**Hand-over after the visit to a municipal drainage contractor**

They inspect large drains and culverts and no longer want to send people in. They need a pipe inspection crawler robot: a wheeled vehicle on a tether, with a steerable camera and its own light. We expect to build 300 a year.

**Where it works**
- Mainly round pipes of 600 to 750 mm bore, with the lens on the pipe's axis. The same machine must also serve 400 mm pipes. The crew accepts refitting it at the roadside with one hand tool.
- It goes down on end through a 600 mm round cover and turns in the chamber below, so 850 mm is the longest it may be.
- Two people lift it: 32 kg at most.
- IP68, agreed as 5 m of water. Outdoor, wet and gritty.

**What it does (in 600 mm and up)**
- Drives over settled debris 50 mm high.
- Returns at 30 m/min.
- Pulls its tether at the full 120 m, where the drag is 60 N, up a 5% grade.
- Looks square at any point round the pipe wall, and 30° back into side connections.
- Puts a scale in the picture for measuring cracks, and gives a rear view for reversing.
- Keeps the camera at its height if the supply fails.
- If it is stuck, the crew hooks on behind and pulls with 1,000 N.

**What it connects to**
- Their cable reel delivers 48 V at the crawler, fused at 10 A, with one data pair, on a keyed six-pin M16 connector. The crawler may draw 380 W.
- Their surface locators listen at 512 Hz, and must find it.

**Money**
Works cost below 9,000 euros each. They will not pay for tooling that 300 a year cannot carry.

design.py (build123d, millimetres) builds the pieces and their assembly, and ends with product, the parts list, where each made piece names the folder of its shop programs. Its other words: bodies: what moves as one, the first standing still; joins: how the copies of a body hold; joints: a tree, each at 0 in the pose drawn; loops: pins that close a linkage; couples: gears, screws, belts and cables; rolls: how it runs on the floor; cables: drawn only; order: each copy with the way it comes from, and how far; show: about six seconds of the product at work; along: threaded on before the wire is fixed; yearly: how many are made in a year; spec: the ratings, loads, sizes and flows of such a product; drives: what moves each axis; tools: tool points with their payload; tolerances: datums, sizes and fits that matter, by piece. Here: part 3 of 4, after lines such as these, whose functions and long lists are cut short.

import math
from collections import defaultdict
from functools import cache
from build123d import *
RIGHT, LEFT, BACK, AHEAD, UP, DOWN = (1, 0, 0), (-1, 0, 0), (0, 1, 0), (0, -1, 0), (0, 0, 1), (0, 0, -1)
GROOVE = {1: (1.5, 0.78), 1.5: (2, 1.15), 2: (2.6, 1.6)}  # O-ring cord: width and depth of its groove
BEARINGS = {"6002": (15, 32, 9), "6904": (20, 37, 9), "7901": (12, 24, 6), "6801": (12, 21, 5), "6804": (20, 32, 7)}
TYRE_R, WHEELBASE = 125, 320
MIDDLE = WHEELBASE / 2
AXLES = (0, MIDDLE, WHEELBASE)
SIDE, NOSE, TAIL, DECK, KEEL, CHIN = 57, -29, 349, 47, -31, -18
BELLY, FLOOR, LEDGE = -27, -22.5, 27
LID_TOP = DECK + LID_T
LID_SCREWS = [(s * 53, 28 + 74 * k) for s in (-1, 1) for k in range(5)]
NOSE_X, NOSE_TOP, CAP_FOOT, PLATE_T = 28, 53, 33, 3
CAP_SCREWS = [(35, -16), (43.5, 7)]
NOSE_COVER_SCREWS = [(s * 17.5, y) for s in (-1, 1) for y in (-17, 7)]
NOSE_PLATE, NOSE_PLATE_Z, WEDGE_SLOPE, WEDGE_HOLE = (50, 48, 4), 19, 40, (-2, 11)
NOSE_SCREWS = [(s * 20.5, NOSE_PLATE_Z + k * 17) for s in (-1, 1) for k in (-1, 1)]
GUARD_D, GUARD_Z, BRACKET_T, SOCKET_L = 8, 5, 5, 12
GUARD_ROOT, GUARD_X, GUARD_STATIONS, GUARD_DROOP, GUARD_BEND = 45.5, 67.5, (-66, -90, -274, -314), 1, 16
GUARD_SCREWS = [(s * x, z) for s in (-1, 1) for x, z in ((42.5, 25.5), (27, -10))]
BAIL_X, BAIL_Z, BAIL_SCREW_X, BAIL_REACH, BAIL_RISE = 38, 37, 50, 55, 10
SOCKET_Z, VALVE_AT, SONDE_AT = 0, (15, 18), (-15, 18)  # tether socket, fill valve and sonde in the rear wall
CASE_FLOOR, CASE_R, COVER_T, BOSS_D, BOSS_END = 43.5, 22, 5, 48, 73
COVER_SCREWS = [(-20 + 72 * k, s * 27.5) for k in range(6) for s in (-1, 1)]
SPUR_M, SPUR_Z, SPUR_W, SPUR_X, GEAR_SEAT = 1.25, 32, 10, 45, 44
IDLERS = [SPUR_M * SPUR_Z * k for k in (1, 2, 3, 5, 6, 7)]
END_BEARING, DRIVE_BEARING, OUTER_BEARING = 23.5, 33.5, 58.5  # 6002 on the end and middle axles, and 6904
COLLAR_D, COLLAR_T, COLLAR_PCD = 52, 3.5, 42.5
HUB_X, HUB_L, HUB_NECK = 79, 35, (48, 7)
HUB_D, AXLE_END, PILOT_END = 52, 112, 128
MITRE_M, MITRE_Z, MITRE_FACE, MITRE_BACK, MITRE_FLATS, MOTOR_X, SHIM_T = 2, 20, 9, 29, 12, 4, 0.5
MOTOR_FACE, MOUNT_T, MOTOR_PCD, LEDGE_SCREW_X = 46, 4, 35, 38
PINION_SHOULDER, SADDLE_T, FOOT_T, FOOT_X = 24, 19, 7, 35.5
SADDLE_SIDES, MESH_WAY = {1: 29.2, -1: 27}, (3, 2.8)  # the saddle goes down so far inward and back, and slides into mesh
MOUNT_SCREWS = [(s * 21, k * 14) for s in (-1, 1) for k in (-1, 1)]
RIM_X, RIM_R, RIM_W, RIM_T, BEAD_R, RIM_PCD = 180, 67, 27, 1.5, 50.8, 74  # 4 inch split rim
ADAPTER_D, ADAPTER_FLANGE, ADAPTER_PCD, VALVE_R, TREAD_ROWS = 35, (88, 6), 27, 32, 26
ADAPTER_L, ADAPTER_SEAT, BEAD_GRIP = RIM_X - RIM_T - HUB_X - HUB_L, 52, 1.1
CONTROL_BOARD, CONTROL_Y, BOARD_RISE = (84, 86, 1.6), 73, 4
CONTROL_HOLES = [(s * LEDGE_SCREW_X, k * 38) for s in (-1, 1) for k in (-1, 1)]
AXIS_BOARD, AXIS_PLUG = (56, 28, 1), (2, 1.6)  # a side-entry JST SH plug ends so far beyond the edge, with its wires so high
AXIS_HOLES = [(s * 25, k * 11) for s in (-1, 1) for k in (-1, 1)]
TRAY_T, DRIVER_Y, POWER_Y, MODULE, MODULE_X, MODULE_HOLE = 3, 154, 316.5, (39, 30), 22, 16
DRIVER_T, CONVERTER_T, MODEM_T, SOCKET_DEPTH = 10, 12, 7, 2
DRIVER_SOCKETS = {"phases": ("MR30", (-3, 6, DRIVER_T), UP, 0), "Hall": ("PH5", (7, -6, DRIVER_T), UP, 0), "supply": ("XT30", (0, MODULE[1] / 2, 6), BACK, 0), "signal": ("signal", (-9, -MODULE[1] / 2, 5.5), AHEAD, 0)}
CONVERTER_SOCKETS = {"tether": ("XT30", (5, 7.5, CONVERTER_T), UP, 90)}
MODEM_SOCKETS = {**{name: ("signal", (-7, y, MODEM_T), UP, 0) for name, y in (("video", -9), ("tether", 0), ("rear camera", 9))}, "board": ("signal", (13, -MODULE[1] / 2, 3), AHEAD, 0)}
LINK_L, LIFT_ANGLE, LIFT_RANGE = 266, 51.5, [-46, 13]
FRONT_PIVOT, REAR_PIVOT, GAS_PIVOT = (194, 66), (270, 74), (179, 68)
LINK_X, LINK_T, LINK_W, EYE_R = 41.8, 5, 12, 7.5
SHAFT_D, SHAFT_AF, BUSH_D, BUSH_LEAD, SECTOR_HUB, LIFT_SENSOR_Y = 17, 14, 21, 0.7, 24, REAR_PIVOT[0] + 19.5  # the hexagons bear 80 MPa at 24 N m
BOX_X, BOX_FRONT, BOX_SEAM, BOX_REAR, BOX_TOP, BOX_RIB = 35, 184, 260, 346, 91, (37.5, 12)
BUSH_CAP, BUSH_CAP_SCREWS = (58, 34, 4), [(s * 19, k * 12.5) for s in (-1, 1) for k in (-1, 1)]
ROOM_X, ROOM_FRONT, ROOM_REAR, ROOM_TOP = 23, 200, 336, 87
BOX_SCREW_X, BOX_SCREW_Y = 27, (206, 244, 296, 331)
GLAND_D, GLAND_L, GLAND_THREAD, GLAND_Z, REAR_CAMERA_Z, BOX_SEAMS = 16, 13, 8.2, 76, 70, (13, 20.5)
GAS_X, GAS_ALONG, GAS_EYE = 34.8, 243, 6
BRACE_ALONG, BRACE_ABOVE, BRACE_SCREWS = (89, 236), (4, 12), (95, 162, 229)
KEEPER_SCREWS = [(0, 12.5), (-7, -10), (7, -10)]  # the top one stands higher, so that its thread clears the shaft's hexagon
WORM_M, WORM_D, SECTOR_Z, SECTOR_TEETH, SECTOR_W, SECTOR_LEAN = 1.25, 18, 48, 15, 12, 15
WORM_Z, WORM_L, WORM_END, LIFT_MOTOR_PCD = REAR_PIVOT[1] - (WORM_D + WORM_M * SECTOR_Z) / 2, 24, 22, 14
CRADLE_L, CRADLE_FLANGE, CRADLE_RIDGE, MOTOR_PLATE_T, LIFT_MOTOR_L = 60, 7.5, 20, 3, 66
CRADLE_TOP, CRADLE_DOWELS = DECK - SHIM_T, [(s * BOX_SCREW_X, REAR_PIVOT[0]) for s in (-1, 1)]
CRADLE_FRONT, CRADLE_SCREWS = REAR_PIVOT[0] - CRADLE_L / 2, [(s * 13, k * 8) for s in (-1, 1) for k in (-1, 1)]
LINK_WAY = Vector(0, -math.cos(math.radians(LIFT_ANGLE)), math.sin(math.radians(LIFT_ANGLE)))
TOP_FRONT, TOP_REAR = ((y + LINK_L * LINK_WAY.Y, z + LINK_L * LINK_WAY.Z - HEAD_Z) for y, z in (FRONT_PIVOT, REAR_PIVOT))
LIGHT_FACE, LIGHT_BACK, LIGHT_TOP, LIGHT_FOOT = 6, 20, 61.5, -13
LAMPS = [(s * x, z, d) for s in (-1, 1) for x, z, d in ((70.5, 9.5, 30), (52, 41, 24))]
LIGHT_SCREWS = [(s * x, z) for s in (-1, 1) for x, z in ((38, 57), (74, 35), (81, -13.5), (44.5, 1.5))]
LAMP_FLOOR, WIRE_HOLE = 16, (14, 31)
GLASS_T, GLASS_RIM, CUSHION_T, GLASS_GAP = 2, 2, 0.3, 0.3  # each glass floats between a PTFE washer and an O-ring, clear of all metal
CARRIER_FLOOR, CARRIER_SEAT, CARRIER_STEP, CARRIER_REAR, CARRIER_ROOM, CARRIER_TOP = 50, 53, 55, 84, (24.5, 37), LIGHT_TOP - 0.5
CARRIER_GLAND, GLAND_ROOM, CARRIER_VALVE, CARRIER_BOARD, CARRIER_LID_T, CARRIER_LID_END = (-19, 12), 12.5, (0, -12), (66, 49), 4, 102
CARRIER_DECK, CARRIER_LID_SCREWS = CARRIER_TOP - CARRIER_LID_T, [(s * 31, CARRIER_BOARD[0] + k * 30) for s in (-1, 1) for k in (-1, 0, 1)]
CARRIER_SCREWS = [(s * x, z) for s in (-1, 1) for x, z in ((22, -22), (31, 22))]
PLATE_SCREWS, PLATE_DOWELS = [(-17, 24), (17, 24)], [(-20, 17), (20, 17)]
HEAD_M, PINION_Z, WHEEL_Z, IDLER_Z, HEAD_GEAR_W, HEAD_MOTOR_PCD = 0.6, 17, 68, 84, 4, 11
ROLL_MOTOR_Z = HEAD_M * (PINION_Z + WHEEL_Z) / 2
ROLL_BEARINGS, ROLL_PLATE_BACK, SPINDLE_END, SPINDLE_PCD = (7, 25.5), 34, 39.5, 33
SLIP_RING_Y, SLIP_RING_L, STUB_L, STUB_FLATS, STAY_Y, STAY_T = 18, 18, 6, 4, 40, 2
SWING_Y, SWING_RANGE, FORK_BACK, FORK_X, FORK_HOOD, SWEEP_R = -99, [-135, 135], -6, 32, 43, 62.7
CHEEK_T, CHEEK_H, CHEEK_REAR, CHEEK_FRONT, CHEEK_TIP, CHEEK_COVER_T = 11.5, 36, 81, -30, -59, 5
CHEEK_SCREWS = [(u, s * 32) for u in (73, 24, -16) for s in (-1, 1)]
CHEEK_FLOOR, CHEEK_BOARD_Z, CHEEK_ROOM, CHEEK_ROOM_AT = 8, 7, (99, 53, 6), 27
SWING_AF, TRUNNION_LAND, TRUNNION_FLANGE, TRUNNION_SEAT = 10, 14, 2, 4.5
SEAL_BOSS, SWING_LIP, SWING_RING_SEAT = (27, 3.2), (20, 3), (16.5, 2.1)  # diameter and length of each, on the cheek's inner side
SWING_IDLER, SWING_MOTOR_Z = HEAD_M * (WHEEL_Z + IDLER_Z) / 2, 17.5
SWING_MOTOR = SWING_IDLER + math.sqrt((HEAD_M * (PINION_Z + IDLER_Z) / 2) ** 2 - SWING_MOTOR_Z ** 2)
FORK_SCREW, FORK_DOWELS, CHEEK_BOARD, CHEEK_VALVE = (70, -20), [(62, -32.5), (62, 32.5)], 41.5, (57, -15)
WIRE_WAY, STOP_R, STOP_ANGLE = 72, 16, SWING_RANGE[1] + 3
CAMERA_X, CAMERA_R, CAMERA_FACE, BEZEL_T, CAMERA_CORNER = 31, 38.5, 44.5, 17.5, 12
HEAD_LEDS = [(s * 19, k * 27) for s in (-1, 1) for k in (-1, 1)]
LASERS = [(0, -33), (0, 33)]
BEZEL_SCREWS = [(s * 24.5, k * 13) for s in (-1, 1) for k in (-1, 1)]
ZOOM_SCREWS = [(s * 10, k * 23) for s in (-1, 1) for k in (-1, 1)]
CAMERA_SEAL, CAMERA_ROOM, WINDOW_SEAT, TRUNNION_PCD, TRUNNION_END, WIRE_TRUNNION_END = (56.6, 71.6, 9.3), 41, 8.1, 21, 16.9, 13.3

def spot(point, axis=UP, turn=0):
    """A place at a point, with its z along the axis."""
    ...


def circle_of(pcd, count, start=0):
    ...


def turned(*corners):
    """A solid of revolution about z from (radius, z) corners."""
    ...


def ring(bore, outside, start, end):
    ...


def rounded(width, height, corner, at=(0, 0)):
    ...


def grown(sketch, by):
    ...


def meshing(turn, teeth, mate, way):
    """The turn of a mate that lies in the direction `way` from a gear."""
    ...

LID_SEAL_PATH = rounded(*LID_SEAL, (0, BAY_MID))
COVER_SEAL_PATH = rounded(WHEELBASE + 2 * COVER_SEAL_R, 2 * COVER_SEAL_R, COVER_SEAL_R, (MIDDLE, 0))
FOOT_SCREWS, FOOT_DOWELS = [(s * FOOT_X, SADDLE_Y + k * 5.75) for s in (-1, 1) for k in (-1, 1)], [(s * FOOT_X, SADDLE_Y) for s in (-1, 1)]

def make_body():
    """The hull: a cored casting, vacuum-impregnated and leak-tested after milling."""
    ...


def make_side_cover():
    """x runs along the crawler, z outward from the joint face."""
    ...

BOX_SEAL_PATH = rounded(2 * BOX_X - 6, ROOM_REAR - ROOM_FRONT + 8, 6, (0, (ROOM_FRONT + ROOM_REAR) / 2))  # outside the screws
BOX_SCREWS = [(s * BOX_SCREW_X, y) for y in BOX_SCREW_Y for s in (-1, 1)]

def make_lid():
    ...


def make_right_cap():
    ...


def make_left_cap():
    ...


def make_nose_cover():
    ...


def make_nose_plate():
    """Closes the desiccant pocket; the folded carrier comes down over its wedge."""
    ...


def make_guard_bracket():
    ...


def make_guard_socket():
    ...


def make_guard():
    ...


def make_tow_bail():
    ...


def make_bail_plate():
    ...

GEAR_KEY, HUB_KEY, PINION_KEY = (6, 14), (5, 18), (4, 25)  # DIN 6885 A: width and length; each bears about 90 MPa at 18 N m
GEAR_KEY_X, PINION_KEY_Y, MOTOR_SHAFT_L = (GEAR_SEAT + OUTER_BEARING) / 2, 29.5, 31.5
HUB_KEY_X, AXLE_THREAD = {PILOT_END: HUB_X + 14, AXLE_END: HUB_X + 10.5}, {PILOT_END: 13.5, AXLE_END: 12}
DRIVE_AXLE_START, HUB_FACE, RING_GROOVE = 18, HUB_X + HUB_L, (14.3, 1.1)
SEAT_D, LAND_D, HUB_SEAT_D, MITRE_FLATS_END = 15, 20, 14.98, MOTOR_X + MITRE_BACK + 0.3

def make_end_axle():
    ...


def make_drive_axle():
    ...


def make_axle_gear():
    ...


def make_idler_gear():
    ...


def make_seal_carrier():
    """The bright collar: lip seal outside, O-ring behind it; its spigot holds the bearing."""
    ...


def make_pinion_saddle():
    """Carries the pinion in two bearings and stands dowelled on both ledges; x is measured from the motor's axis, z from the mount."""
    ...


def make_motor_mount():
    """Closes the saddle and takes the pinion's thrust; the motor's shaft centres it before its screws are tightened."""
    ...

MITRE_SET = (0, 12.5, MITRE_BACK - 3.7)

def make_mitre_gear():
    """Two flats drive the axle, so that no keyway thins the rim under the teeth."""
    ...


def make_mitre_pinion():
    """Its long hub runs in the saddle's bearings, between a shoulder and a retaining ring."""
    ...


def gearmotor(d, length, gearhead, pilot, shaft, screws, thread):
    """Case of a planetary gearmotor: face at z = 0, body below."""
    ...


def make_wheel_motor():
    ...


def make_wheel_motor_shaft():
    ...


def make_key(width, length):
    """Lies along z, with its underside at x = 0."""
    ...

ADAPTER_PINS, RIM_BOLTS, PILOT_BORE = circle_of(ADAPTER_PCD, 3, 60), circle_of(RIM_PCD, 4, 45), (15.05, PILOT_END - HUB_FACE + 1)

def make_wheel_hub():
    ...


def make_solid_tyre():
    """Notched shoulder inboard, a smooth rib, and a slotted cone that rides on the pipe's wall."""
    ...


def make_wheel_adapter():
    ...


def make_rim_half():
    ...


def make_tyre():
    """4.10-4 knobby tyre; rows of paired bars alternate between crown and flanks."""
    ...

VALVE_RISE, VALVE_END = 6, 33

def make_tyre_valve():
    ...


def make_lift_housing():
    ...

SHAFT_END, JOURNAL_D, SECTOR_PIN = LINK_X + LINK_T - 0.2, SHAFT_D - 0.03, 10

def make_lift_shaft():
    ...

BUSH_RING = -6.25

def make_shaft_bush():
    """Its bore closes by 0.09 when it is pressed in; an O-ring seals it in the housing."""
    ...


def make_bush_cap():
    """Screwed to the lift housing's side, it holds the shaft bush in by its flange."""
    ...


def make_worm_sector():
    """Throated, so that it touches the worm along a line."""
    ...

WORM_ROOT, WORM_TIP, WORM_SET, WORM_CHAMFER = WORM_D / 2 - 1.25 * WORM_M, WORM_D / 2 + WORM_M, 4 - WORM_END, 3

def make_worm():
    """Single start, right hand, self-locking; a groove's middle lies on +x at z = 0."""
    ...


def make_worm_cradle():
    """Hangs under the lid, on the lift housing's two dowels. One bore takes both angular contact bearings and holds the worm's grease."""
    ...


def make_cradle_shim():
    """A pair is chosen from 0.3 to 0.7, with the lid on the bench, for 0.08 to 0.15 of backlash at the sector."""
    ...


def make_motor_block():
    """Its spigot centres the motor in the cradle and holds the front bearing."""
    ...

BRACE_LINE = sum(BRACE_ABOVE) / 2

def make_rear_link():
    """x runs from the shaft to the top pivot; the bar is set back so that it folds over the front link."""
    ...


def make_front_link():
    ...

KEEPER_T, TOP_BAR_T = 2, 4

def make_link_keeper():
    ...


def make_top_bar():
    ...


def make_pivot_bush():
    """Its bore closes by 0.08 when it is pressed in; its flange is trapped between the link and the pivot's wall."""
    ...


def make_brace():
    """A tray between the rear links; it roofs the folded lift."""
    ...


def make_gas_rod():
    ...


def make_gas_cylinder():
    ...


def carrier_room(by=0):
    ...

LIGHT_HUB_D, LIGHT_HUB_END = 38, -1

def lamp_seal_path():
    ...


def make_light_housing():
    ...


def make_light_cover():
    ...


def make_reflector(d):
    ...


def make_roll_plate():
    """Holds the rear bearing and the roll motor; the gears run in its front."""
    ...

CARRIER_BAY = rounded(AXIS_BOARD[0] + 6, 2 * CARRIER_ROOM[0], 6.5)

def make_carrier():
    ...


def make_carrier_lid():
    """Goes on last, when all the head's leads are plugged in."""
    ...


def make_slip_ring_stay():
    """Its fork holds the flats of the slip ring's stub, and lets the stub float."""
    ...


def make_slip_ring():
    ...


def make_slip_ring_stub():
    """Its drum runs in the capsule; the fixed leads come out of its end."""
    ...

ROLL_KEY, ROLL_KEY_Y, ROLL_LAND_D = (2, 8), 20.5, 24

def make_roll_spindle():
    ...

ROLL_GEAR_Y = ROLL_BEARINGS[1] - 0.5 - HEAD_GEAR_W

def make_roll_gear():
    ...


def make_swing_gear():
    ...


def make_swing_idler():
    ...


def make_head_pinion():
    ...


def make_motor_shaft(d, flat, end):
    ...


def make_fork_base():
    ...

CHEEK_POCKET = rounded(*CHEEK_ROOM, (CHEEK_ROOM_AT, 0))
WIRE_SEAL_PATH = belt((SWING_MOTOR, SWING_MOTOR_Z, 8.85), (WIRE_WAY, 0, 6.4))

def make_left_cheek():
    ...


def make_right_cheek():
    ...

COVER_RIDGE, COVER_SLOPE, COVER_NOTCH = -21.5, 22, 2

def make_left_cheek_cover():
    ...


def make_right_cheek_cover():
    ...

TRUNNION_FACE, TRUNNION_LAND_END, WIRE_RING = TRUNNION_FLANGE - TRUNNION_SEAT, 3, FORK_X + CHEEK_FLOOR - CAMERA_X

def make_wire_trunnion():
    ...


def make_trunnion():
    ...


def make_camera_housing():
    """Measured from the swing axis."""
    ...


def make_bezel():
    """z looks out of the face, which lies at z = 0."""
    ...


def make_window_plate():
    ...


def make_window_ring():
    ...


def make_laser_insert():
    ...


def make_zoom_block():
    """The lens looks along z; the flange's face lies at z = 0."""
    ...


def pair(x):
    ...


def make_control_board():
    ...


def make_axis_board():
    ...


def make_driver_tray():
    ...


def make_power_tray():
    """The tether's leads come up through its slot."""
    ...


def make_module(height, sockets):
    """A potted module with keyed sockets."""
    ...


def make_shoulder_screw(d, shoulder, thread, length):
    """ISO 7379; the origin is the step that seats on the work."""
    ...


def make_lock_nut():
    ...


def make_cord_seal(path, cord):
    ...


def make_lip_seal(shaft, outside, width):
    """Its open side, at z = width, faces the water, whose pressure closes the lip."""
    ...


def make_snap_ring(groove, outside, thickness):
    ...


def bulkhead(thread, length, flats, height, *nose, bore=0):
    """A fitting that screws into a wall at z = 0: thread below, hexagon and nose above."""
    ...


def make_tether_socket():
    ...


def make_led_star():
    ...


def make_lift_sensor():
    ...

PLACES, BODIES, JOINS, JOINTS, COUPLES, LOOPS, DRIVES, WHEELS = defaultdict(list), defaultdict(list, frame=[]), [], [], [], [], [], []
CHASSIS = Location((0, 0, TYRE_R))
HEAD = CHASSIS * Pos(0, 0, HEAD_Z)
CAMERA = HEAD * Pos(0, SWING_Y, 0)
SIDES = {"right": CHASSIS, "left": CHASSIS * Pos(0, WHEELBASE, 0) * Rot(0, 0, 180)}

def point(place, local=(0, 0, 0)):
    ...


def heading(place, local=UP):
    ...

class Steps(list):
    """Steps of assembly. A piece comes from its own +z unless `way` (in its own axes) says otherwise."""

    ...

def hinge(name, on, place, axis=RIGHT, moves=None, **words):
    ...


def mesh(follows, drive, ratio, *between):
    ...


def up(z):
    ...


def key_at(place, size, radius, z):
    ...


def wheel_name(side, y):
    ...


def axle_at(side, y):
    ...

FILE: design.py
def fit_gear_case(order, side):
    """Axles, gears, cover and seals of one side; gives the mitre gear on the middle axle."""
    at = lambda y, x=0: SIDES[side] * spot((x, y, 0), RIGHT)
    train = {}
    for y in AXLES:
        wheel, place = wheel_name(side, y), axle_at(side, y)
        hinge(wheel, "frame", at(y, HUB_X))
        order.bearing("6002", at(y, DRIVE_BEARING if y == MIDDLE else END_BEARING), ("frame", wheel))
        steps = Steps(wheel)
        steps.put("Drive axle" if y == MIDDLE else "End axle", place)
        steps.put("Key 6x14", key_at(place, GEAR_KEY, LAND_D / 2, GEAR_KEY_X), RIGHT, 15)
        train[y] = wheel, steps.put("Axle gear", place * up(SPUR_X), travel=90)
        order.group(f"{wheel} axle", steps, place)
    wheel, place = wheel_name(side, MIDDLE), axle_at(side, MIDDLE)
    order.put("Shim ring", place * up(MOTOR_X + MITRE_BACK), body=wheel, path=[(0, 0, -22), (0, 60, 0)])  # chosen for 0.1 to 0.2 of backlash
    mitre = order.put("Mitre gear", place * up(MOTOR_X), body=wheel, path=[(0, 0, -16), (0, 75, 0)])
    order.put("Set screw M4x6", place * up(MOTOR_X) * spot((0, (MITRE_FLATS - 0.05) / 2 + 6, MITRE_SET[2]), BACK), body=wheel)
    order.many("Idler pin", at(0, CASE_FLOOR - 6), [(y, 0, 0) for y in IDLERS], join=("Body-1", "press"))
    for k, y in enumerate(IDLERS, 1):
        name, place = f"{side} idler {k}", at(y, SPUR_X) * Rot(0, 0, 180 * y / (SPUR_M * SPUR_Z) / SPUR_Z)
        hinge(name, "frame", place)
        steps = Steps(name)
        train[y] = name, steps.put("Idler gear", place)
        steps.put("Needle bearing", place, join=(train[y][1], "press"))
        order.group(name, steps, place)
    chain = [train[y] for y in sorted(train, reverse=side == "left")]
    for (driver, a), (follower, b) in zip(chain, chain[1:]):
        mesh(follower, driver, -1, b, a)
    steps, cover = Steps(), at(0, SIDE)
    steps.put("Side cover", cover)
    steps.put("Side cover seal", cover * up(GROOVE[1.5][1] / 2), DOWN)
    order.group(f"{side} cover", steps, cover, travel=70)
    order.many("Screw M4x12", cover, [(y, z, COVER_T) for y, z in COVER_SCREWS])
    for y in AXLES:
        order.bearing("6904", at(y, OUTER_BEARING), ("frame", wheel_name(side, y)), travel=70)
        steps, place = Steps(), at(y, BOSS_END)
        carrier = steps.put("Seal carrier", place)
        steps.put("O-ring 34.5x1.5", place * up(-2.2), DOWN)
        steps.put("O-ring 20x1.5", place * up(-2.5))
        steps.put("Axle lip seal", place * up(COLLAR_T - 4), join=(carrier, "press"))
        order.group(f"{wheel_name(side, y)} seals", steps, place, travel=70)
        order.many("Countersunk screw M3x8", place, [(u, v, COLLAR_T) for u, v in circle_of(COLLAR_PCD, 3, 90)])
    return mitre


def fit_wheel_motor(order, side, mitre):
    name, face = f"{side} motor", SIDES[side] * spot((MOTOR_X, MIDDLE + MOTOR_FACE, 0), AHEAD)
    shaft, pinion = face * Rot(0, 0, -180 / MITRE_Z), SIDES[side] * spot((MOTOR_X, MIDDLE, 0), BACK, 180 / MITRE_Z)
    steps, drive = Steps(), Steps()
    steps.put("Pinion saddle", face * up(MOUNT_T))
    for k in range(2):
        steps.bearing("6904", pinion * up(PINION_SHOULDER + k * BEARINGS["6904"][2]), ("frame", name))
    gear_copy = steps.put("Mitre pinion", pinion, DOWN, body=name)
    steps.put("Retaining ring 20", pinion * up(MOTOR_FACE - MOUNT_T), body=name, join=(gear_copy, "snap"))
    drive.put("Motor mount", face)
    motor = drive.unit("Wheel gearmotor", "Wheel gearmotor shaft", face, ("frame", name), DOWN, other=shaft)
    drive.many("Countersunk screw M4x10", face, [(u, v, MOUNT_T) for u, v in circle_of(MOTOR_PCD, 4, 45)])
    drive.put("Key 4x25", key_at(shaft, PINION_KEY, 6, MOTOR_FACE - PINION_KEY_Y), body=name, path=[(2.7, 0, 0), (0, 0, 35)])
    steps.group(f"{name} on its mount", drive, face, DOWN)
    steps.many("Screw M4x12", face * spot((0, 0, 0), DOWN), [(u, v, 0) for u, v in MOUNT_SCREWS], travel=100)
    inward, back = MESH_WAY
    order.group(name, steps, face, path=[(-inward / 2, 0, -back / 2), (-inward / 2, 0.5, -back / 2), (0, 90, 0)])
    order.many("Dowel 4x16", SIDES[side], [(x, MIDDLE + y, LEDGE - 5) for x, y in FOOT_DOWELS], join=("Body-1", "press"))  # they stand proud, to be pulled
    order.many("Screw M4x16", SIDES[side], [(x, MIDDLE + y, LEDGE + FOOT_T) for x, y in FOOT_SCREWS])
    hinge(name, "frame", face, BACK)
    mesh(name, wheel_name(side, MIDDLE), -1, gear_copy, mitre)
    DRIVES.append({"joint": f"{side} front wheel", "by": motor, "rated": 11, "peak": 16.6, "speed": 265})


def fit_electronics(order):
    ledge = lambda y: CHASSIS * Pos(0, y, LEDGE)
    order.put("Tether socket", CHASSIS * spot((0, TAIL, SOCKET_Z), BACK))
    order.put("Fill valve", CHASSIS * spot((VALVE_AT[0], TAIL, VALVE_AT[1]), BACK))
    order.put("Sonde", CHASSIS * spot((SONDE_AT[0], TAIL, SONDE_AT[1]), BACK))  # lengthwise in the open, under the tow bail
    order.many("Board spacer", ledge(CONTROL_Y), [(x, y, 0) for x, y in CONTROL_HOLES])
    order.put("Control board", ledge(CONTROL_Y) * up(BOARD_RISE))
    order.many("Screw M3x12", ledge(CONTROL_Y), [(x, y, BOARD_RISE + CONTROL_BOARD[2]) for x, y in CONTROL_HOLES])
    drivers = [("Wheel motor driver", DRIVER_T, DRIVER_SOCKETS)] * 2
    for tray, y, modules in (("Driver tray", DRIVER_Y, drivers), ("Power tray", POWER_Y, [("Power converter", CONVERTER_T, CONVERTER_SOCKETS), ("Tether modem", MODEM_T, MODEM_SOCKETS)])):
        order.put(tray, ledge(y))
        for s, (module, height, sockets) in zip((-1, 1), modules):
            place = ledge(y) * Pos(s * MODULE_X, 0, TRAY_T)
            copy = order.put(module, place)
            order.put(f"Screw M3x{16 if height > MODEM_T else 10}", place * Pos(-s * MODULE_HOLE, 0, height))
            order.put(f"Screw M3x{20 if height > MODEM_T else 16}", place * Pos(s * MODULE_HOLE, 0, height))
            for kind, at, way, turn in sockets.values():
                if kind != "signal":
                    order.put(f"Plug {kind}", place * spot(at, way, turn), join=(copy, "press"), path=None if way == UP else [(0, 0, 6), (0, -30, 0)])


def fit_nose(order):
    top, front = CHASSIS * up(NOSE_TOP - PLATE_T), CHASSIS * spot((0, NOSE + PLATE_T, NOSE_PLATE_Z), AHEAD)
    order.put("Nose cover", top)
    order.many("Cross screw M3x8", top, [(x, y, PLATE_T) for x, y in NOSE_COVER_SCREWS])
    order.put("Right corner cap", CHASSIS)
    order.put("Left corner cap", CHASSIS)
    order.many("Cross screw M3x25", CHASSIS, [(s * x, y, NOSE_TOP) for x, y in CAP_SCREWS for s in (-1, 1)])
    order.put("Desiccant cartridge", front * up(-12))
    order.put("O-ring 31.5x1.5", front * up(-GROOVE[1.5][1] / 2))
    order.put("Nose plate", front)
    order.many("Cross screw M3x8", front, [(x, z - NOSE_PLATE_Z, PLATE_T) for x, z in NOSE_SCREWS])

def fit_lift_drive(order):
    """The lid, with the lift's housing on it and the worm drive under it."""
    shaft, lid = CHASSIS * spot((0, *REAR_PIVOT), RIGHT, -90 - SECTOR_LEAN), Steps()
    housing = lid.put("Lift housing", CHASSIS)
    sector = lid.put("Worm sector", shaft, body="rear links", path=[heading(Rot(0, 0, SECTOR_LEAN), (60, 0, 0))])
    lid.put("Lift magnet", shaft * up(15), body="rear links", path=[heading(Rot(0, 0, SECTOR_LEAN), (60, 0, 0))], join=("Lift shaft-1", "glue"))
    lid.put("Lift shaft", shaft, travel=100, body="rear links")
    lid.put("Spring pin 5x24", shaft * spot((-SECTOR_HUB / 2, 0, SECTOR_PIN), RIGHT), body="rear links", join=("Lift shaft-1", "press"))
    for s, way in ((1, RIGHT), (-1, LEFT)):
        lid.put("O-ring 14.5x1.5", CHASSIS * spot((s * 32, *REAR_PIVOT), way), body="rear links")
        bush, place = Steps(), CHASSIS * spot((s * BOX_X, *REAR_PIVOT), way)
        bush.put("Shaft bush", place, join=(housing, "press"))
        bush.put("O-ring 19.5x1", place * up(BUSH_RING), DOWN)
        lid.group(f"shaft bush {s}", bush, place)
        lid.put("Bush cap", place)
        lid.many("Countersunk screw M3x10", place, [(u, v, BUSH_CAP[2]) for u, v in BUSH_CAP_SCREWS])
    lid.put("Lift angle sensor", CHASSIS * spot((ROOM_X, LIFT_SENSOR_Y, REAR_PIVOT[1]), LEFT), (0, -1, 0), join=(housing, "glue"))
    lid.put("Rear camera", CHASSIS * spot((0, BOX_REAR, REAR_CAMERA_Z), BACK))
    lid.many("Dowel 4x16", CHASSIS, [(x, y, LID_TOP - 10) for x, y in CRADLE_DOWELS], DOWN, join=(housing, "press"))
    lid.put("Lift housing seal", CHASSIS * up(LID_TOP + GROOVE[1.5][1] / 2), DOWN)
    lid.put("Lid", CHASSIS, DOWN)
    lid.put("Cable gland", CHASSIS * spot((0, BOX_FRONT, GLAND_Z), AHEAD))
    under = lambda rows, z: [(x, -y, -z) for x, y in BOX_SCREWS if y in rows]
    lid.many("Screw M4x12", CHASSIS * spot((0, 0, 0), DOWN), under(BOX_SCREW_Y[::3], DECK))
    steps, worm = Steps(), CHASSIS * spot((0, REAR_PIVOT[0], WORM_Z), BACK, -90)
    face, spindle = CHASSIS * spot((0, CRADLE_FRONT - MOTOR_PLATE_T, WORM_Z), BACK, 180), Steps()
    spindle.put("Worm motor block", face)
    motor = spindle.unit("Lift gearmotor", "Lift gearmotor shaft", face, ("frame", "worm"), DOWN, other=face * Rot(0, 0, -90))
    spindle.many("Countersunk screw M2x6", face, [(u, v, MOTOR_PLATE_T) for u, v in circle_of(LIFT_MOTOR_PCD, 3, 90)])
    spindle.bearing("7901", worm * up(-WORM_END - BEARINGS["7901"][2]), ("frame", "worm"))
    screw = spindle.put("Worm", worm, body="worm")
    spindle.put("Set screw M4x5", worm * spot((-7.5, 0, WORM_SET), LEFT), body="worm")
    spindle.bearing("7901", worm * up(WORM_END), ("frame", "worm"))
    steps.put("Worm cradle", face * up(MOTOR_PLATE_T))
    steps.put("Lift shim ring", worm * up(WORM_END + BEARINGS["7901"][2]), DOWN, 70)  # made up in steps of 0.05 until the worm's bearings have no end play
    steps.group("worm on its motor", spindle, face, DOWN, 70)  # the bore is packed with worm gear grease
    steps.many("Screw M3x8", face * spot((0, 0, 0), DOWN), [(u, v, 0) for u, v in CRADLE_SCREWS], travel=80)
    lid.many("Cradle shim", CHASSIS, [(x, y, CRADLE_TOP) for x, y in CRADLE_DOWELS], DOWN)
    lid.group("worm drive", steps, CHASSIS, DOWN)
    lid.many("Screw M4x20", CHASSIS * spot((0, 0, 0), DOWN), under(BOX_SCREW_Y[1:3], CRADLE_TOP - CRADLE_FLANGE))
    order.put("Lid seal", CHASSIS * up(DECK - GROOVE[1.5][1] / 2))
    order.group("lid", lid, CHASSIS)
    order.many("Screw M4x12", CHASSIS, [(x, y, LID_TOP) for x, y in LID_SCREWS])
    hinge("lift", "frame", shaft, LEFT, "rear links", range=LIFT_RANGE)
    hinge("worm", "frame", worm, BACK)
    mesh("worm", "lift", SECTOR_Z, screw, sector)
    DRIVES.append({"joint": "lift", "by": motor, "rated": 14, "peak": 24, "speed": 6})


def fit_camera():
    face, steps = CAMERA * spot((0, -CAMERA_FACE, 0), AHEAD), Steps("camera")
    front = Steps("camera")
    bezel = front.put("Camera bezel", face)
    front.many("Head LED", face, [(x, y, -10) for x, y in HEAD_LEDS], join=(bezel, "glue"))
    for k, (x, y) in enumerate(LASERS, 1):
        laser = Steps("camera")
        insert = laser.put("Laser insert", face * Pos(x, y, 0), join=(bezel, "glue"))  # screwed in with thread sealant
        laser.put("Laser window", face * Pos(x, y, -1), join=(insert, "glue"))
        laser.put("Laser module", face * Pos(x, y, -9.5), DOWN, join=(insert, "glue"))
        front.group(f"laser {k}", laser, face)
    front.put("O-ring 33.5x1.5", face * up(0.05 - WINDOW_SEAT - GROOVE[1.5][1] / 2))
    front.put("Camera window", face * up(0.1 - WINDOW_SEAT))
    front.put("Window ring", face * up(-5))
    front.put("Window plate", face)
    front.many("O-ring 3x1", face, [(x, y, GROOVE[1][1] / 2 - BEZEL_T) for x, y in BEZEL_SCREWS], DOWN)
    front.put("Zoom camera block", face * up(-BEZEL_T), DOWN)
    front.many("Screw M2.5x6", face * spot((0, 0, -BEZEL_T - 2), DOWN), [(x, y, 0) for x, y in ZOOM_SCREWS], travel=60)
    steps.put("Camera housing", CAMERA)
    for s, way in ((1, RIGHT), (-1, LEFT)):
        place, pin = CAMERA * spot((s * CAMERA_X, 0, 0), way), Steps("camera")
        pin.put("Wire trunnion" if s > 0 else "Trunnion", place)
        pin.put("O-ring 9.5x1.5", place * up(-TRUNNION_SEAT - 2.2), DOWN)
        steps.group(f"trunnion {s}", pin, place)
        steps.many("Countersunk screw M2x5", place, [(u, v, TRUNNION_FACE) for u, v in circle_of(TRUNNION_PCD, 4, 45)])
    steps.put("Camera seal", face * up(-BEZEL_T - GROOVE[1][1] / 2))
    steps.group("camera front", front, face, travel=70)
    steps.many("Countersunk screw M2.5x25", face, [(x, y, 0) for x, y in BEZEL_SCREWS])
    return steps


CHEEKS = {"Left": CAMERA * spot((-FORK_X, 0, 0), LEFT, 180), "Right": CAMERA * spot((FORK_X, 0, 0), RIGHT)}
ROLL_AXIS, CARRIER_BOARD_AT = HEAD * spot((0, 0, 0), BACK), HEAD * Pos(0, *CARRIER_BOARD) * Rot(0, 0, 90)


def fit_fork():
    steps, gears = Steps("fork"), CHEEK_FLOOR + 0.5
    steps.put("Fork base", HEAD)
    spindle = Steps("fork")
    spindle.put("Roll spindle", ROLL_AXIS)
    spindle.put("O-ring 13.5x1.5", ROLL_AXIS * up(FORK_BACK - 2.2), DOWN)
    spindle.unit("Slip ring", "Slip ring stub", ROLL_AXIS * up(SLIP_RING_Y), ("fork", "carrier"))  # its leads are drawn through the fork while the wire way is open
    JOINS.append(["Slip ring-1", "Roll spindle-1", "glue"])
    steps.group("spindle", spindle, ROLL_AXIS)
    steps.many("Countersunk screw M3x8", ROLL_AXIS, [(u, v, FORK_BACK + 3) for u, v in circle_of(SPINDLE_PCD, 4, 45)], travel=60)
    for place in CHEEKS.values():
        steps.many("Dowel 3x10", place, [(u, v, -5.5) for u, v in FORK_DOWELS], join=("Fork base-1", "press"))
    steps.group("camera", fit_camera(), CHASSIS, AHEAD, 100)
    for (side, place), sign in zip(CHEEKS.items(), (-1, 1)):
        half = Steps("fork")
        cheek_copy, seals = half.put(f"{side} cheek", place), place * up(GROOVE[1][1] / 2)
        lip = place * spot((0, 0, SWING_LIP[1] - SEAL_BOSS[1]), DOWN)
        half.put("O-ring 14x1.5", lip * up(-SWING_RING_SEAT[1] / 2))
        half.put("Swing lip seal", lip, join=(cheek_copy, "press"))
        half.put("O-ring 4x1", seals * Pos(FORK_SCREW[0], sign * FORK_SCREW[1], 0), DOWN)
        if side == "Right":
            half.put("Wire way seal", seals, DOWN)
            half.put("Cheek wire sleeve", place * Pos(SWING_MOTOR, SWING_MOTOR_Z, 0), join=(cheek_copy, "glue"))
        else:
            half.put("O-ring 16.5x1", seals * Pos(SWING_MOTOR, -SWING_MOTOR_Z, 0), DOWN)
            face = place * Pos(SWING_MOTOR, -SWING_MOTOR_Z, CHEEK_FLOOR - 3)
            turn = meshing(0, WHEEL_Z, IDLER_Z, 0)
            shaft = face * Rot(0, 0, meshing(turn, IDLER_Z, PINION_Z, math.degrees(math.atan2(-SWING_MOTOR_Z, SWING_MOTOR - SWING_IDLER))))
            motor = half.unit("Head gearmotor", "Head gearmotor shaft", face * Rot(0, 0, 90), ("fork", "swing motor"), DOWN, other=shaft)
            half.many("Countersunk screw M2x6", face, [(0, v, 3) for _, v in circle_of(HEAD_MOTOR_PCD, 2, 90)])
            half.put("Dowel 4x10", place * Pos(SWING_IDLER, 0, CHEEK_FLOOR - 5.5), join=(cheek_copy, "press"))
        steps.group(f"{side} cheek", half, place)
        steps.put("Countersunk screw M3x16", place * Pos(FORK_SCREW[0], sign * FORK_SCREW[1], CHEEK_FLOOR))
        steps.bearing("6801", place * up(CHEEK_FLOOR - 5), ("fork", "camera"))
        if side == "Left":
            pinned = Steps("camera")
            wheel = pinned.put("Swing gear", place * up(gears))
            pinned.put("Dowel 4x8", place * Pos(-STOP_R, 0, CHEEK_FLOOR - 2.2), join=(wheel, "press"))
            steps.group("swing gear", pinned, place)
            idler = steps.put("Swing idler", place * Pos(SWING_IDLER, 0, gears) * Rot(0, 0, turn), body="swing idler")
            pinion = steps.put("Head pinion", shaft * up(3.5), body="swing motor", join=(motor[1], "glue"))
            hinge("swing", "fork", CAMERA, LEFT, "camera", range=SWING_RANGE)
            hinge("swing idler", "fork", place * Pos(SWING_IDLER, 0, gears), LEFT)
            hinge("swing motor", "fork", face, LEFT)
            mesh("swing idler", "swing", -WHEEL_Z / IDLER_Z, idler, wheel)
            mesh("swing motor", "swing idler", -IDLER_Z / PINION_Z, pinion, idler)
            DRIVES.append({"joint": "swing", "by": motor, "rated": 0.5, "peak": 1, "speed": 40})
            steps.put("E-clip", place * up(gears + HEAD_GEAR_W + 0.2), body="camera", path=[(-14, 0, 0), (0, 0, 20)])
        else:
            steps.put("Retaining ring 12", place * up(CHEEK_FLOOR), body="camera", join=("Wire trunnion-1", "snap"))  # with the E-clip opposite, it locates the camera both ways
            steps.put("Swing magnet", place * up(CHEEK_FLOOR + 1.15), body="camera", join=("Wire trunnion-1", "glue"))
            steps.put("Axis board", place * Pos(CHEEK_BOARD, 0, CHEEK_BOARD_Z))
            steps.many("Screw M2x4", place, [(CHEEK_BOARD + u, v, CHEEK_BOARD_Z + AXIS_BOARD[2]) for u, v in AXIS_HOLES])
        steps.put("Cheek seal", place * up(CHEEK_T - GROOVE[1][1] / 2))
        cover, seat = place * up(CHEEK_T), CHEEK_COVER_T - COVER_NOTCH
        steps.put(f"{side} cheek cover", cover)
        steps.many("Screw M3x20", cover, [(u, v, seat) for u, v in CHEEK_SCREWS[:2]])
        steps.many("Screw M3x10", cover, [(u, v, seat) for u, v in CHEEK_SCREWS[2:]])
        steps.put("Head valve plug", cover * Pos(CHEEK_VALVE[0], sign * CHEEK_VALVE[1], CHEEK_COVER_T))
    return steps


def fit_head():
    steps, front = Steps("carrier"), HEAD * spot((0, 0, 0), AHEAD)
    rear = lambda points, y: [(x, -z, y) for x, z in points]
    housing = steps.put("Light housing", HEAD)
    cover = Steps("carrier")
    cover.put("Light cover", HEAD)
    for x, z, d in LAMPS:
        size = "Large" if d == LAMPS[0][2] else "Small"
        led = steps.put("Lamp LED", front * Pos(x, z, -LAMP_FLOOR), join=(housing, "glue"))
        steps.put(f"{size} reflector", front * Pos(x, z, 1.6 - LAMP_FLOOR), join=(led, "glue"))
        cushion = front * Pos(x, z, -LIGHT_FACE)
        cover.put(f"O-ring {d + 1}x1.5", cushion * up(CUSHION_T + GLASS_T + GROOVE[1.5][1] / 2), DOWN)
        cover.put(f"{size} lamp glass", cushion * up(CUSHION_T), DOWN)
        cover.put(f"{size} lamp washer", cushion, DOWN)
    steps.put("Lamp seal", front * up(-LIGHT_FACE - GROOVE[1.5][1] / 2))
    steps.group("light cover", cover, front)
    steps.many("Cross screw M3x12", front, [(x, z, 0) for x, z in LIGHT_SCREWS])
    steps.put("O-ring 24x1.5", front * up(-LIGHT_HUB_END - 5.05))
    steps.put("Roll lip seal", front * up(-LIGHT_HUB_END - 4), join=(housing, "press"))
    steps.group("fork", fit_fork(), front, travel=70)
    steps.bearing("6804", ROLL_AXIS * up(ROLL_BEARINGS[0]), ("carrier", "fork"))
    steps.put("Key 2x8", key_at(ROLL_AXIS, ROLL_KEY, 10, ROLL_KEY_Y), body="fork", path=[(3, 0, 0), (0, 0, 30)])
    wheel = steps.put("Roll gear", ROLL_AXIS * up(ROLL_GEAR_Y), body="fork")
    steps.many("Dowel 3x10", ROLL_AXIS, rear(PLATE_DOWELS, LIGHT_BACK - 5.5), join=(housing, "press"))
    drive, face = Steps("carrier"), front * Pos(0, ROLL_MOTOR_Z, -ROLL_BEARINGS[1] - 3)
    roll_plate = drive.put("Roll plate", HEAD)
    drive.put("Roll plate wire sleeve", HEAD * spot((WIRE_HOLE[0], LIGHT_BACK, WIRE_HOLE[1]), BACK), join=(roll_plate, "glue"))
    drive.bearing("6804", ROLL_AXIS * up(ROLL_BEARINGS[1]), ("carrier", "fork"), DOWN)
    shaft = face * Rot(0, 0, meshing(0, WHEEL_Z, PINION_Z, 90))
    motor = drive.unit("Head gearmotor", "Head gearmotor shaft", face, ("carrier", "roll motor"), DOWN, other=shaft)
    drive.many("Countersunk screw M2x6", face, [(u, 0, 3) for u, _ in circle_of(HEAD_MOTOR_PCD, 2)])
    pinion = drive.put("Head pinion", shaft * up(3.5), body="roll motor", join=(motor[1], "glue"))
    steps.group("roll drive", drive, ROLL_AXIS)
    steps.put("Spindle lock nut", ROLL_AXIS * up(ROLL_BEARINGS[1] + 7), body="fork")
    steps.many("Stay spacer", ROLL_AXIS, rear(PLATE_SCREWS, ROLL_PLATE_BACK), travel=50)
    steps.put("Slip ring stay", front * up(-STAY_Y - STAY_T), DOWN, 50)
    steps.many("Screw M3x30", ROLL_AXIS, rear(PLATE_SCREWS, STAY_Y + STAY_T), travel=50)
    case = Steps("carrier")
    case.put("Head carrier", HEAD)
    case.put("Carrier seal", front * up(-LIGHT_BACK - GROOVE[1.5][1] / 2))
    case.put("Head valve plug", HEAD * spot((CARRIER_VALVE[0], CARRIER_STEP, CARRIER_VALVE[1]), BACK))
    case.put("Axis board", CARRIER_BOARD_AT)
    case.many("Screw M2x4", CARRIER_BOARD_AT, [(u, v, AXIS_BOARD[2]) for u, v in AXIS_HOLES])
    steps.group("carrier", case, ROLL_AXIS, travel=70)
    steps.many("Screw M3x40", ROLL_AXIS, rear(CARRIER_SCREWS, CARRIER_SEAT), travel=80)
    hinge("head roll", "carrier", HEAD, BACK, "fork")
    hinge("roll motor", "carrier", face, BACK)
    mesh("roll motor", "head roll", -WHEEL_Z / PINION_Z, pinion, wheel)
    DRIVES.append({"joint": "head roll", "by": motor, "rated": 0.5, "peak": 1, "speed": 40})
    return steps


def link_at(pivot, x):
    return CHASSIS * Location(Plane((x, *pivot), LINK_WAY, LEFT))


def gas_length(lift):
    a = math.radians(LIFT_ANGLE + lift)
    return math.dist(GAS_PIVOT, (REAR_PIVOT[0] - GAS_ALONG * math.cos(a), REAR_PIVOT[1] + GAS_ALONG * math.sin(a)))


def fit_lift(order):
    outward = {"right": (1, RIGHT), "left": (-1, LEFT)}
    hinge("level", "rear links", HEAD * Pos(0, *TOP_REAR), LEFT, "carrier")
    for side, (s, way) in outward.items():
        face = lambda x, place, base=CHASSIS: base * spot((s * x, *place), way)
        inner = LINK_X + LINK_T if s > 0 else -LINK_X
        top = Vector(s * GAS_X, *REAR_PIVOT) + LINK_WAY * GAS_ALONG
        foot = Vector(s * GAS_X, *GAS_PIVOT)
        rod, tube = (CHASSIS * Location(Plane(p, RIGHT, top - foot)) for p in (foot, top))
        order.unit("Gas spring rod", "Gas spring cylinder", rod, (f"{side} gas rod", f"{side} gas cylinder"), way, 40, tube)
        order.put("Shoulder screw 5x6", face(GAS_X - GAS_EYE / 2, GAS_PIVOT))
        order.put("Nut M4", CHASSIS * spot((s * (GAS_X - GAS_EYE / 2 - 7), *GAS_PIVOT), LEFT if s > 0 else RIGHT), path=[(0, 0, 6), (0, 40, 0)])
        order.put("Lift shim ring", face(LINK_X - SHIM_T, REAR_PIVOT), body="rear links")  # the two are chosen to centre the sector on the worm, with 0.08 of end play
        steps = Steps("rear links")
        link = steps.put("Rear link", link_at(REAR_PIVOT, inner), join=("Lift shaft-1", "press"))
        steps.put("Pivot bush", face(LINK_X, TOP_REAR, HEAD), DOWN, join=(link, "press"))
        order.group(f"{side} rear link", steps, face(0, REAR_PIVOT))
        order.body, keeper = "rear links", face(LINK_X + LINK_T, REAR_PIVOT)
        order.put("Link keeper", keeper)
        order.put("Thread lock button screw M5x10", keeper * up(KEEPER_T))
        order.many("Screw M3x6", keeper, [(u, v, KEEPER_T) for u, v in KEEPER_SCREWS])
        steps, order.body = Steps(f"{side} front link"), "frame"
        link = steps.put("Front link", link_at(FRONT_PIVOT, inner))
        steps.put("Pivot bush", face(LINK_X, FRONT_PIVOT), DOWN, join=(link, "press"))
        steps.put("Pivot bush", face(LINK_X, TOP_FRONT, HEAD), DOWN, join=(link, "press"))
        hinge(f"{side} front link", "frame", face(LINK_X, FRONT_PIVOT), LEFT)
        LOOPS.append({"between": [f"{side} front link", "carrier"], "at": point(face(LINK_X, TOP_FRONT, HEAD)), "axis": list(LEFT)})
        eye, order.body = CHASSIS * spot((s * LINK_X, top.Y, top.Z), LEFT if s > 0 else RIGHT), "rear links"
        order.put("Gas spring spacer", eye * up(0.05), BACK, 20)
        order.put("Shoulder screw 5x10", eye, travel=25)
        order.put("Nut M4", face(LINK_X + LINK_T, (top.Y, top.Z)))
        order.body = "frame"
        order.group(f"{side} front link", steps, face(0, FRONT_PIVOT))
        order.put("Shoulder screw 8x12", face(BOX_X, FRONT_PIVOT))
        hinge(f"{side} gas rod", "frame", rod, LEFT)
        JOINTS.append({"name": f"{side} gas cylinder", "type": "slide", "on": f"{side} gas rod", "moves": f"{side} gas cylinder", "at": point(rod), "axis": heading(rod), "range": [round(gas_length(a) - gas_length(0), 2) for a in LIFT_RANGE]})
        LOOPS.append({"between": [f"{side} gas cylinder", "rear links"], "at": point(tube), "axis": list(LEFT)})
    brace, order.body = CHASSIS * Location(Plane((0, *REAR_PIVOT), LINK_WAY, Vector(LEFT).cross(LINK_WAY))), "rear links"
    order.put("Brace", brace)
    for s, way in ((1, BACK), (-1, AHEAD)):
        order.many("Screw M3x10", brace * spot((0, s * (LINK_X + LINK_T), BRACE_LINE), way), [(x, 0, 0) for x in BRACE_SCREWS])
    order.group("head", fit_head(), CHASSIS, AHEAD, 150)
    order.body = "carrier"
    for s, way in outward.values():
        order.put("Top bar", HEAD * Location(Plane((s * (LINK_X + LINK_T + 0.1), *(TOP_FRONT if s > 0 else TOP_REAR)), Vector(0, *TOP_REAR) * s - Vector(0, *TOP_FRONT) * s, way)))
        for pivot in (TOP_FRONT, TOP_REAR):
            order.put("Shoulder screw 8x16", HEAD * spot((s * BOX_X, *pivot), way))
    # The lift cable is made up with both glands and plugs on it; its plugs pass the glands' tapped holes
    order.put("Cable gland", HEAD * spot((CARRIER_GLAND[0], CARRIER_STEP, CARRIER_GLAND[1]), BACK), travel=40)
    order.put("Carrier lid seal", CARRIER_BOARD_AT * up(CARRIER_DECK - CARRIER_BOARD[1] - GROOVE[1.5][1] / 2))
    order.put("Carrier lid", HEAD)
    order.many("Countersunk screw M3x10", HEAD, [(x, y, CARRIER_TOP) for x, y in CARRIER_LID_SCREWS])
    order.body = "frame"


def fit_guards(order):
    steps, front = Steps(), CHASSIS * spot((0, NOSE, 0), AHEAD)
    bracket = steps.put("Guard bracket", front)
    sockets = steps.many("Guard socket", front, [(x, GUARD_Z, BRACKET_T) for x, _ in pair(GUARD_ROOT)], join=(bracket, "weld"))
    guard = steps.put("Guard", CHASSIS * up(GUARD_Z), AHEAD, join=(bracket, "weld"))  # plug-welded from behind and dressed flush
    JOINS.extend([guard, socket, "weld"] for socket in sockets)
    order.group("guard", steps, front)
    for x, z in GUARD_SCREWS:
        order.put("Screw M6x16" if z > 0 else "Screw M6x12", front * Pos(x, z, BRACKET_T))
    steps, rear = Steps(), CHASSIS * spot((0, TAIL, BAIL_Z), BACK)
    foot = steps.put("Bail plate", rear)
    steps.put("Tow bail", CHASSIS * Pos(0, TAIL, BAIL_Z), BACK, join=(foot, "weld"))
    order.group("tow bail", steps, rear)
    order.many("Screw M6x16", rear, [(x, 0, BRACKET_T) for x, _ in pair(BAIL_SCREW_X)])


def fit_wheel(order, side, y):
    name, place = wheel_name(side, y), axle_at(side, y)
    order.body, steps, hub_face = name, Steps(name), place * up(HUB_FACE)
    order.put("Key 5x18", key_at(place, HUB_KEY, SEAT_D / 2, HUB_KEY_X[AXLE_END if y == MIDDLE else PILOT_END]), RIGHT, 15)
    hub = steps.put("Wheel hub", place * up(HUB_X))
    steps.put("Solid tyre", place * up(HUB_X), join=(hub, "overmould"))
    order.group(f"{name} small", steps, place)
    if y == MIDDLE:
        order.put("Wheel washer", hub_face)
        order.put("Thread lock button screw M8x16", hub_face * up(4))
        return
    order.put("Retaining ring 15", hub_face, join=(f"End axle-{len(PLACES['Retaining ring 15']) + 1}", "snap"))  # keeps the solid wheel on when the large one is off
    steps, rim = Steps(name), place * up(RIM_X)
    tyre = steps.put("Tyre", SIDES[side] * spot((RIM_X, y, 0), RIGHT))
    steps.put("Tyre valve", rim, path=[(-12, 0, 0), (0, 0, 60)], join=(tyre, "glue"))  # vulcanised to the inner tube
    steps.put("Rim half", rim, travel=50)
    steps.put("Rim half", rim * Rot(180, 0, 0), travel=50)
    steps.put("Valve cap", rim * Pos(VALVE_R, 0, VALVE_END - 8))
    adapter = steps.put("Wheel adapter", hub_face, DOWN, 60)
    steps.many("Dowel 4x16", hub_face, [(u, v, -8) for u, v in ADAPTER_PINS], DOWN, join=(adapter, "press"))
    steps.many("Screw M6x20", rim, [(u, v, RIM_T) for u, v in RIM_BOLTS], travel=60)
    steps.many("Lock nut M6", rim * Rot(180, 0, 0), [(u, v, RIM_T + ADAPTER_FLANGE[1]) for u, v in RIM_BOLTS])
    order.group(f"{name} large", steps, place)
    order.put("Screw M8x50", hub_face * up(ADAPTER_SEAT), travel=130)
    WHEELS.append([name, tyre])


ORDER = Steps()
ORDER.put("Body", CHASSIS)
MITRES = {side: fit_gear_case(ORDER, side) for side in SIDES}
for hand in SIDES:
    fit_wheel_motor(ORDER, hand, MITRES[hand])
for stage in (fit_electronics, fit_lift_drive, fit_nose, fit_lift, fit_guards):
    stage(ORDER)
for hand in SIDES:
    for station in (MIDDLE, 0, WHEELBASE):
        fit_wheel(ORDER, hand, station)


def copies(name, shape):
    return [place * shape for place in PLACES[name]]


if __name__ == "__main__":
    assembly = Compound(children=[
        *copies("Body", make_body()),  # Body
        *copies("Side cover", make_side_cover()),  # Side cover
        *copies("Lid", make_lid()),  # Lid
        *copies("Right corner cap", make_right_cap()),  # Right corner cap
        *copies("Left corner cap", make_left_cap()),  # Left corner cap
        *copies("Nose cover", make_nose_cover()),  # Nose cover
        *copies("Nose plate", make_nose_plate()),  # Nose plate
        *copies("Guard bracket", make_guard_bracket()),  # Guard bracket
        *copies("Guard socket", make_guard_socket()),  # Guard socket
        *copies("Guard", make_guard()),  # Guard
        *copies("Tow bail", make_tow_bail()),  # Tow bail
        *copies("Bail plate", make_bail_plate()),  # Bail plate
        *copies("End axle", make_end_axle()),  # End axle
        *copies("Drive axle", make_drive_axle()),  # Drive axle
        *copies("Axle gear", make_axle_gear()),  # Axle gear
        *copies("Idler gear", make_idler_gear()),  # Idler gear
        *copies("Seal carrier", make_seal_carrier()),  # Seal carrier
        *copies("Pinion saddle", make_pinion_saddle()),  # Pinion saddle
        *copies("Motor mount", make_motor_mount()),  # Motor mount
        *copies("Wheel hub", make_wheel_hub()),  # Wheel hub
        *copies("Solid tyre", make_solid_tyre()),  # Solid tyre
        *copies("Wheel adapter", make_wheel_adapter()),  # Wheel adapter
        *copies("Control board", make_control_board()),  # Control board
        *copies("Axis board", make_axis_board()),  # Axis board
        *copies("Driver tray", make_driver_tray()),  # Driver tray
        *copies("Power tray", make_power_tray()),  # Power tray
        *copies("Lift housing", make_lift_housing()),  # Lift housing
        *copies("Lift shaft", make_lift_shaft()),  # Lift shaft
        *copies("Shaft bush", make_shaft_bush()),  # Shaft bush
        *copies("Bush cap", make_bush_cap()),  # Bush cap
        *copies("Worm sector", make_worm_sector()),  # Worm sector
        *copies("Worm", make_worm()),  # Worm
        *copies("Worm motor block", make_motor_block()),  # Worm motor block
        *copies("Worm cradle", make_worm_cradle()),  # Worm cradle
        *copies("Cradle shim", make_cradle_shim()),  # Cradle shim
        *copies("Rear link", make_rear_link()),  # Rear link
        *copies("Front link", make_front_link()),  # Front link
        *copies("Link keeper", make_link_keeper()),  # Link keeper
        *copies("Top bar", make_top_bar()),  # Top bar
        *copies("Pivot bush", make_pivot_bush()),  # Pivot bush
        *copies("Brace", make_brace()),  # Brace
        *copies("Light housing", make_light_housing()),  # Light housing
        *copies("Light cover", make_light_cover()),  # Light cover
        *copies("Roll plate", make_roll_plate()),  # Roll plate
        *copies("Head carrier", make_carrier()),  # Head carrier
        *copies("Carrier lid", make_carrier_lid()),  # Carrier lid
        *copies("Slip ring stay", make_slip_ring_stay()),  # Slip ring stay
        *copies("Roll spindle", make_roll_spindle()),  # Roll spindle
        *copies("Roll gear", make_roll_gear()),  # Roll gear
        *copies("Swing gear", make_swing_gear()),  # Swing gear
        *copies("Swing idler", make_swing_idler()),  # Swing idler
        *copies("Head pinion", make_head_pinion()),  # Head pinion
        *copies("Fork base", make_fork_base()),  # Fork base
        *copies("Left cheek", make_left_cheek()),  # Left cheek
        *copies("Right cheek", make_right_cheek()),  # Right cheek
        *copies("Left cheek cover", make_left_cheek_cover()),  # Left cheek cover
        *copies("Right cheek cover", make_right_cheek_cover()),  # Right cheek cover
        *copies("Trunnion", make_trunnion()),  # Trunnion
        *copies("Wire trunnion", make_wire_trunnion()),  # Wire trunnion
        *copies("Camera housing", make_camera_housing()),  # Camera housing
        *copies("Camera bezel", make_bezel()),  # Camera bezel
        *copies("Window plate", make_window_plate()),  # Window plate
        *copies("Window ring", make_window_ring()),  # Window ring
        *copies("Laser insert", make_laser_insert()),  # Laser insert
        *copies("Wheel gearmotor", make_wheel_motor()),  # Wheel gearmotor
        *copies("Wheel gearmotor shaft", make_wheel_motor_shaft()),  # Wheel gearmotor shaft
        *copies("Lift gearmotor", gearmotor(22, LIFT_MOTOR_L, 32, 7.95, 6, circle_of(LIFT_MOTOR_PCD, 3, 90), 2)),  # Lift gearmotor
        *copies("Lift gearmotor shaft", make_motor_shaft(5.98, 7, 18)),  # Lift gearmotor shaft
        *copies("Head gearmotor", gearmotor(16, 42, 21, 5, 3, circle_of(HEAD_MOTOR_PCD, 2), 2)),  # Head gearmotor
        *copies("Head gearmotor shaft", make_motor_shaft(3, 3.5, 3.5 + HEAD_GEAR_W)),  # Head gearmotor shaft
        *copies("Mitre gear", make_mitre_gear()),  # Mitre gear
        *copies("Mitre pinion", make_mitre_pinion()),  # Mitre pinion
        *copies("Needle bearing", ring(8.02, 12.02, 0, SPUR_W)),  # Needle bearing
        *copies("Shim ring", ring(15.1, 21, 0, SHIM_T)),  # Shim ring
        *copies("Lift shim ring", ring(SHAFT_D + 0.1, SECTOR_HUB, 0, SHIM_T)),  # Lift shim ring
        *copies("Retaining ring 12", make_snap_ring(11.5, 14.5, 1)),  # Retaining ring 12
        *copies("Retaining ring 15", make_snap_ring(RING_GROOVE[0], 17.6, 1)),  # Retaining ring 15
        *copies("Retaining ring 20", make_snap_ring(19, 23, 1.2)),  # Retaining ring 20
        *copies("Key 6x14", make_key(*GEAR_KEY)),  # Key 6x14

        *copies("Key 4x25", make_key(*PINION_KEY)),  # Key 4x25
        *copies("Key 5x18", make_key(*HUB_KEY)),  # Key 5x18
        *copies("Key 2x8", make_key(*ROLL_KEY)),  # Key 2x8
        *copies("Axle lip seal", make_lip_seal(LAND_D, 28.04, 4)),  # Axle lip seal
        *copies("Roll lip seal", make_lip_seal(ROLL_LAND_D, 32.04, 4)),  # Roll lip seal
        *copies("Swing lip seal", make_lip_seal(TRUNNION_LAND, SWING_LIP[0] + 0.04, SWING_LIP[1])),  # Swing lip seal
        *copies("Lid seal", make_cord_seal(LID_SEAL_PATH, 1.5)),  # Lid seal
        *copies("Side cover seal", make_cord_seal(COVER_SEAL_PATH, 1.5)),  # Side cover seal
        *copies("Lift housing seal", make_cord_seal(BOX_SEAL_PATH, 1.5)),  # Lift housing seal
        *copies("Carrier seal", make_cord_seal(carrier_room(2.2), 1.5)),  # Carrier seal
        *copies("Carrier lid seal", make_cord_seal(grown(CARRIER_BAY, 2), 1.5)),  # Carrier lid seal
        *copies("Lamp seal", make_cord_seal(lamp_seal_path(), 1.5)),  # Lamp seal
        *copies("Cheek seal", make_cord_seal(grown(CHEEK_POCKET, 1.9), 1)),  # Cheek seal
        *copies("Wire way seal", make_cord_seal(WIRE_SEAL_PATH, 1)),  # Wire way seal
        *copies("Cheek wire sleeve", ring(10, 10.96, 0, CHEEK_BOARD_Z - 0.1)),  # Cheek wire sleeve
        *copies("Roll plate wire sleeve", ring(6, 6.96, 0, ROLL_PLATE_BACK - LIGHT_BACK + 1)),  # Roll plate wire sleeve
        *copies("Camera seal", make_cord_seal(rounded(*CAMERA_SEAL), 1)),  # Camera seal
        *copies("Tyre", make_tyre()),  # Tyre
        *copies("Tyre valve", make_tyre_valve()),  # Tyre valve
        *copies("Valve cap", turned((3, 0), (5, 0), (5, 10.5), (4, 12), (0, 12), (0, 8), (3, 8))),  # Valve cap
        *copies("Rim half", make_rim_half()),  # Rim half
        *copies("Wheel washer", ring(8.4, 21, 0, 4)),  # Wheel washer
        *copies("Gas spring rod", make_gas_rod()),  # Gas spring rod
        *copies("Gas spring cylinder", make_gas_cylinder()),  # Gas spring cylinder
        *copies("Gas spring spacer", ring(5.1, 8, 0, 3.9)),  # Gas spring spacer
        *copies("Shoulder screw 8x12", make_shoulder_screw(8, 12, 6, 11)),  # Shoulder screw 8x12
        *copies("Shoulder screw 8x16", make_shoulder_screw(8, 16, 6, 11)),  # Shoulder screw 8x16
        *copies("Shoulder screw 5x6", make_shoulder_screw(5, 6, 4, 12)),  # Shoulder screw 5x6
        *copies("Shoulder screw 5x10", make_shoulder_screw(5, 10, 4, 8.5)),  # Shoulder screw 5x10
        *copies("Spindle lock nut", make_lock_nut()),  # Spindle lock nut
        *copies("Slip ring", make_slip_ring()),  # Slip ring
        *copies("Slip ring stub", make_slip_ring_stub()),  # Slip ring stub
        *copies("Stay spacer", ring(3.2, 6, 0, STAY_Y - ROLL_PLATE_BACK)),  # Stay spacer
        *copies("Cable gland", bulkhead(GLAND_D, 5, 18, 3.5, (8.9, 3.5), (8.9, 10), (7.7, 12.3), (5.5, GLAND_L), bore=8.2)),  # Cable gland
        *copies("Tether socket", make_tether_socket()),  # Tether socket
        *copies("Fill valve", bulkhead(8, 10, 11, 4, (4.5, 4), (4.5, 13), (3.5, 14))),  # Fill valve
        *copies("Head valve plug", turned((0, -2), (5, -2), (5, 0), (7.8, 0), (7.8, 0.8), (6.5, 1.5), (0, 1.8))),  # Head valve plug
        *copies("Rear camera", bulkhead(20, 10, 24, 3, (11, 3), (11, 9), (9, 9), (9, 8), (5, 8.6))),  # Rear camera
        *copies("Zoom camera block", make_zoom_block()),  # Zoom camera block
        *copies("Camera window", ring(0, 39.7, 0, 3)),  # Camera window
        *copies("Head LED", turned((0, 0), (5.45, 0), (5.45, 7.5), (3, 8.4), (0, 8.6))),  # Head LED
        *copies("Laser module", ring(0, 6, 0, 7)),  # Laser module
        *copies("Laser window", ring(0, 4, 0, 1)),  # Laser window
        *copies("Lamp LED", make_led_star()),  # Lamp LED
        *copies("Large reflector", make_reflector(LAMPS[0][2])),  # Large reflector
        *copies("Small reflector", make_reflector(LAMPS[1][2])),  # Small reflector
        *copies("Large lamp glass", ring(0, LAMPS[0][2] + 2 * GLASS_RIM, 0, GLASS_T)),  # Large lamp glass
        *copies("Small lamp glass", ring(0, LAMPS[1][2] + 2 * GLASS_RIM, 0, GLASS_T)),  # Small lamp glass
        *copies("Large lamp washer", ring(LAMPS[0][2], LAMPS[0][2] + 2 * GLASS_RIM, 0, CUSHION_T)),  # Large lamp washer
        *copies("Small lamp washer", ring(LAMPS[1][2], LAMPS[1][2] + 2 * GLASS_RIM, 0, CUSHION_T)),  # Small lamp washer
        *copies("Lift magnet", ring(SHAFT_D + 0.05, SECTOR_HUB, 0, 4)),  # Lift magnet
        *copies("Swing magnet", ring(12.05, 20, 0, 3)),  # Swing magnet
        *copies("Lift angle sensor", make_lift_sensor()),  # Lift angle sensor
        *copies("Sonde", bulkhead(10, 10, 14, 4, (8, 4), (8, 46), (6, 48))),  # Sonde
        *copies("Desiccant cartridge", ring(0, 27.5, 0, 11.8)),  # Desiccant cartridge
        *copies("Board spacer", ring(3.2, 6, 0, BOARD_RISE)),  # Board spacer
        *copies("Wheel motor driver", make_module(DRIVER_T, DRIVER_SOCKETS)),  # Wheel motor driver
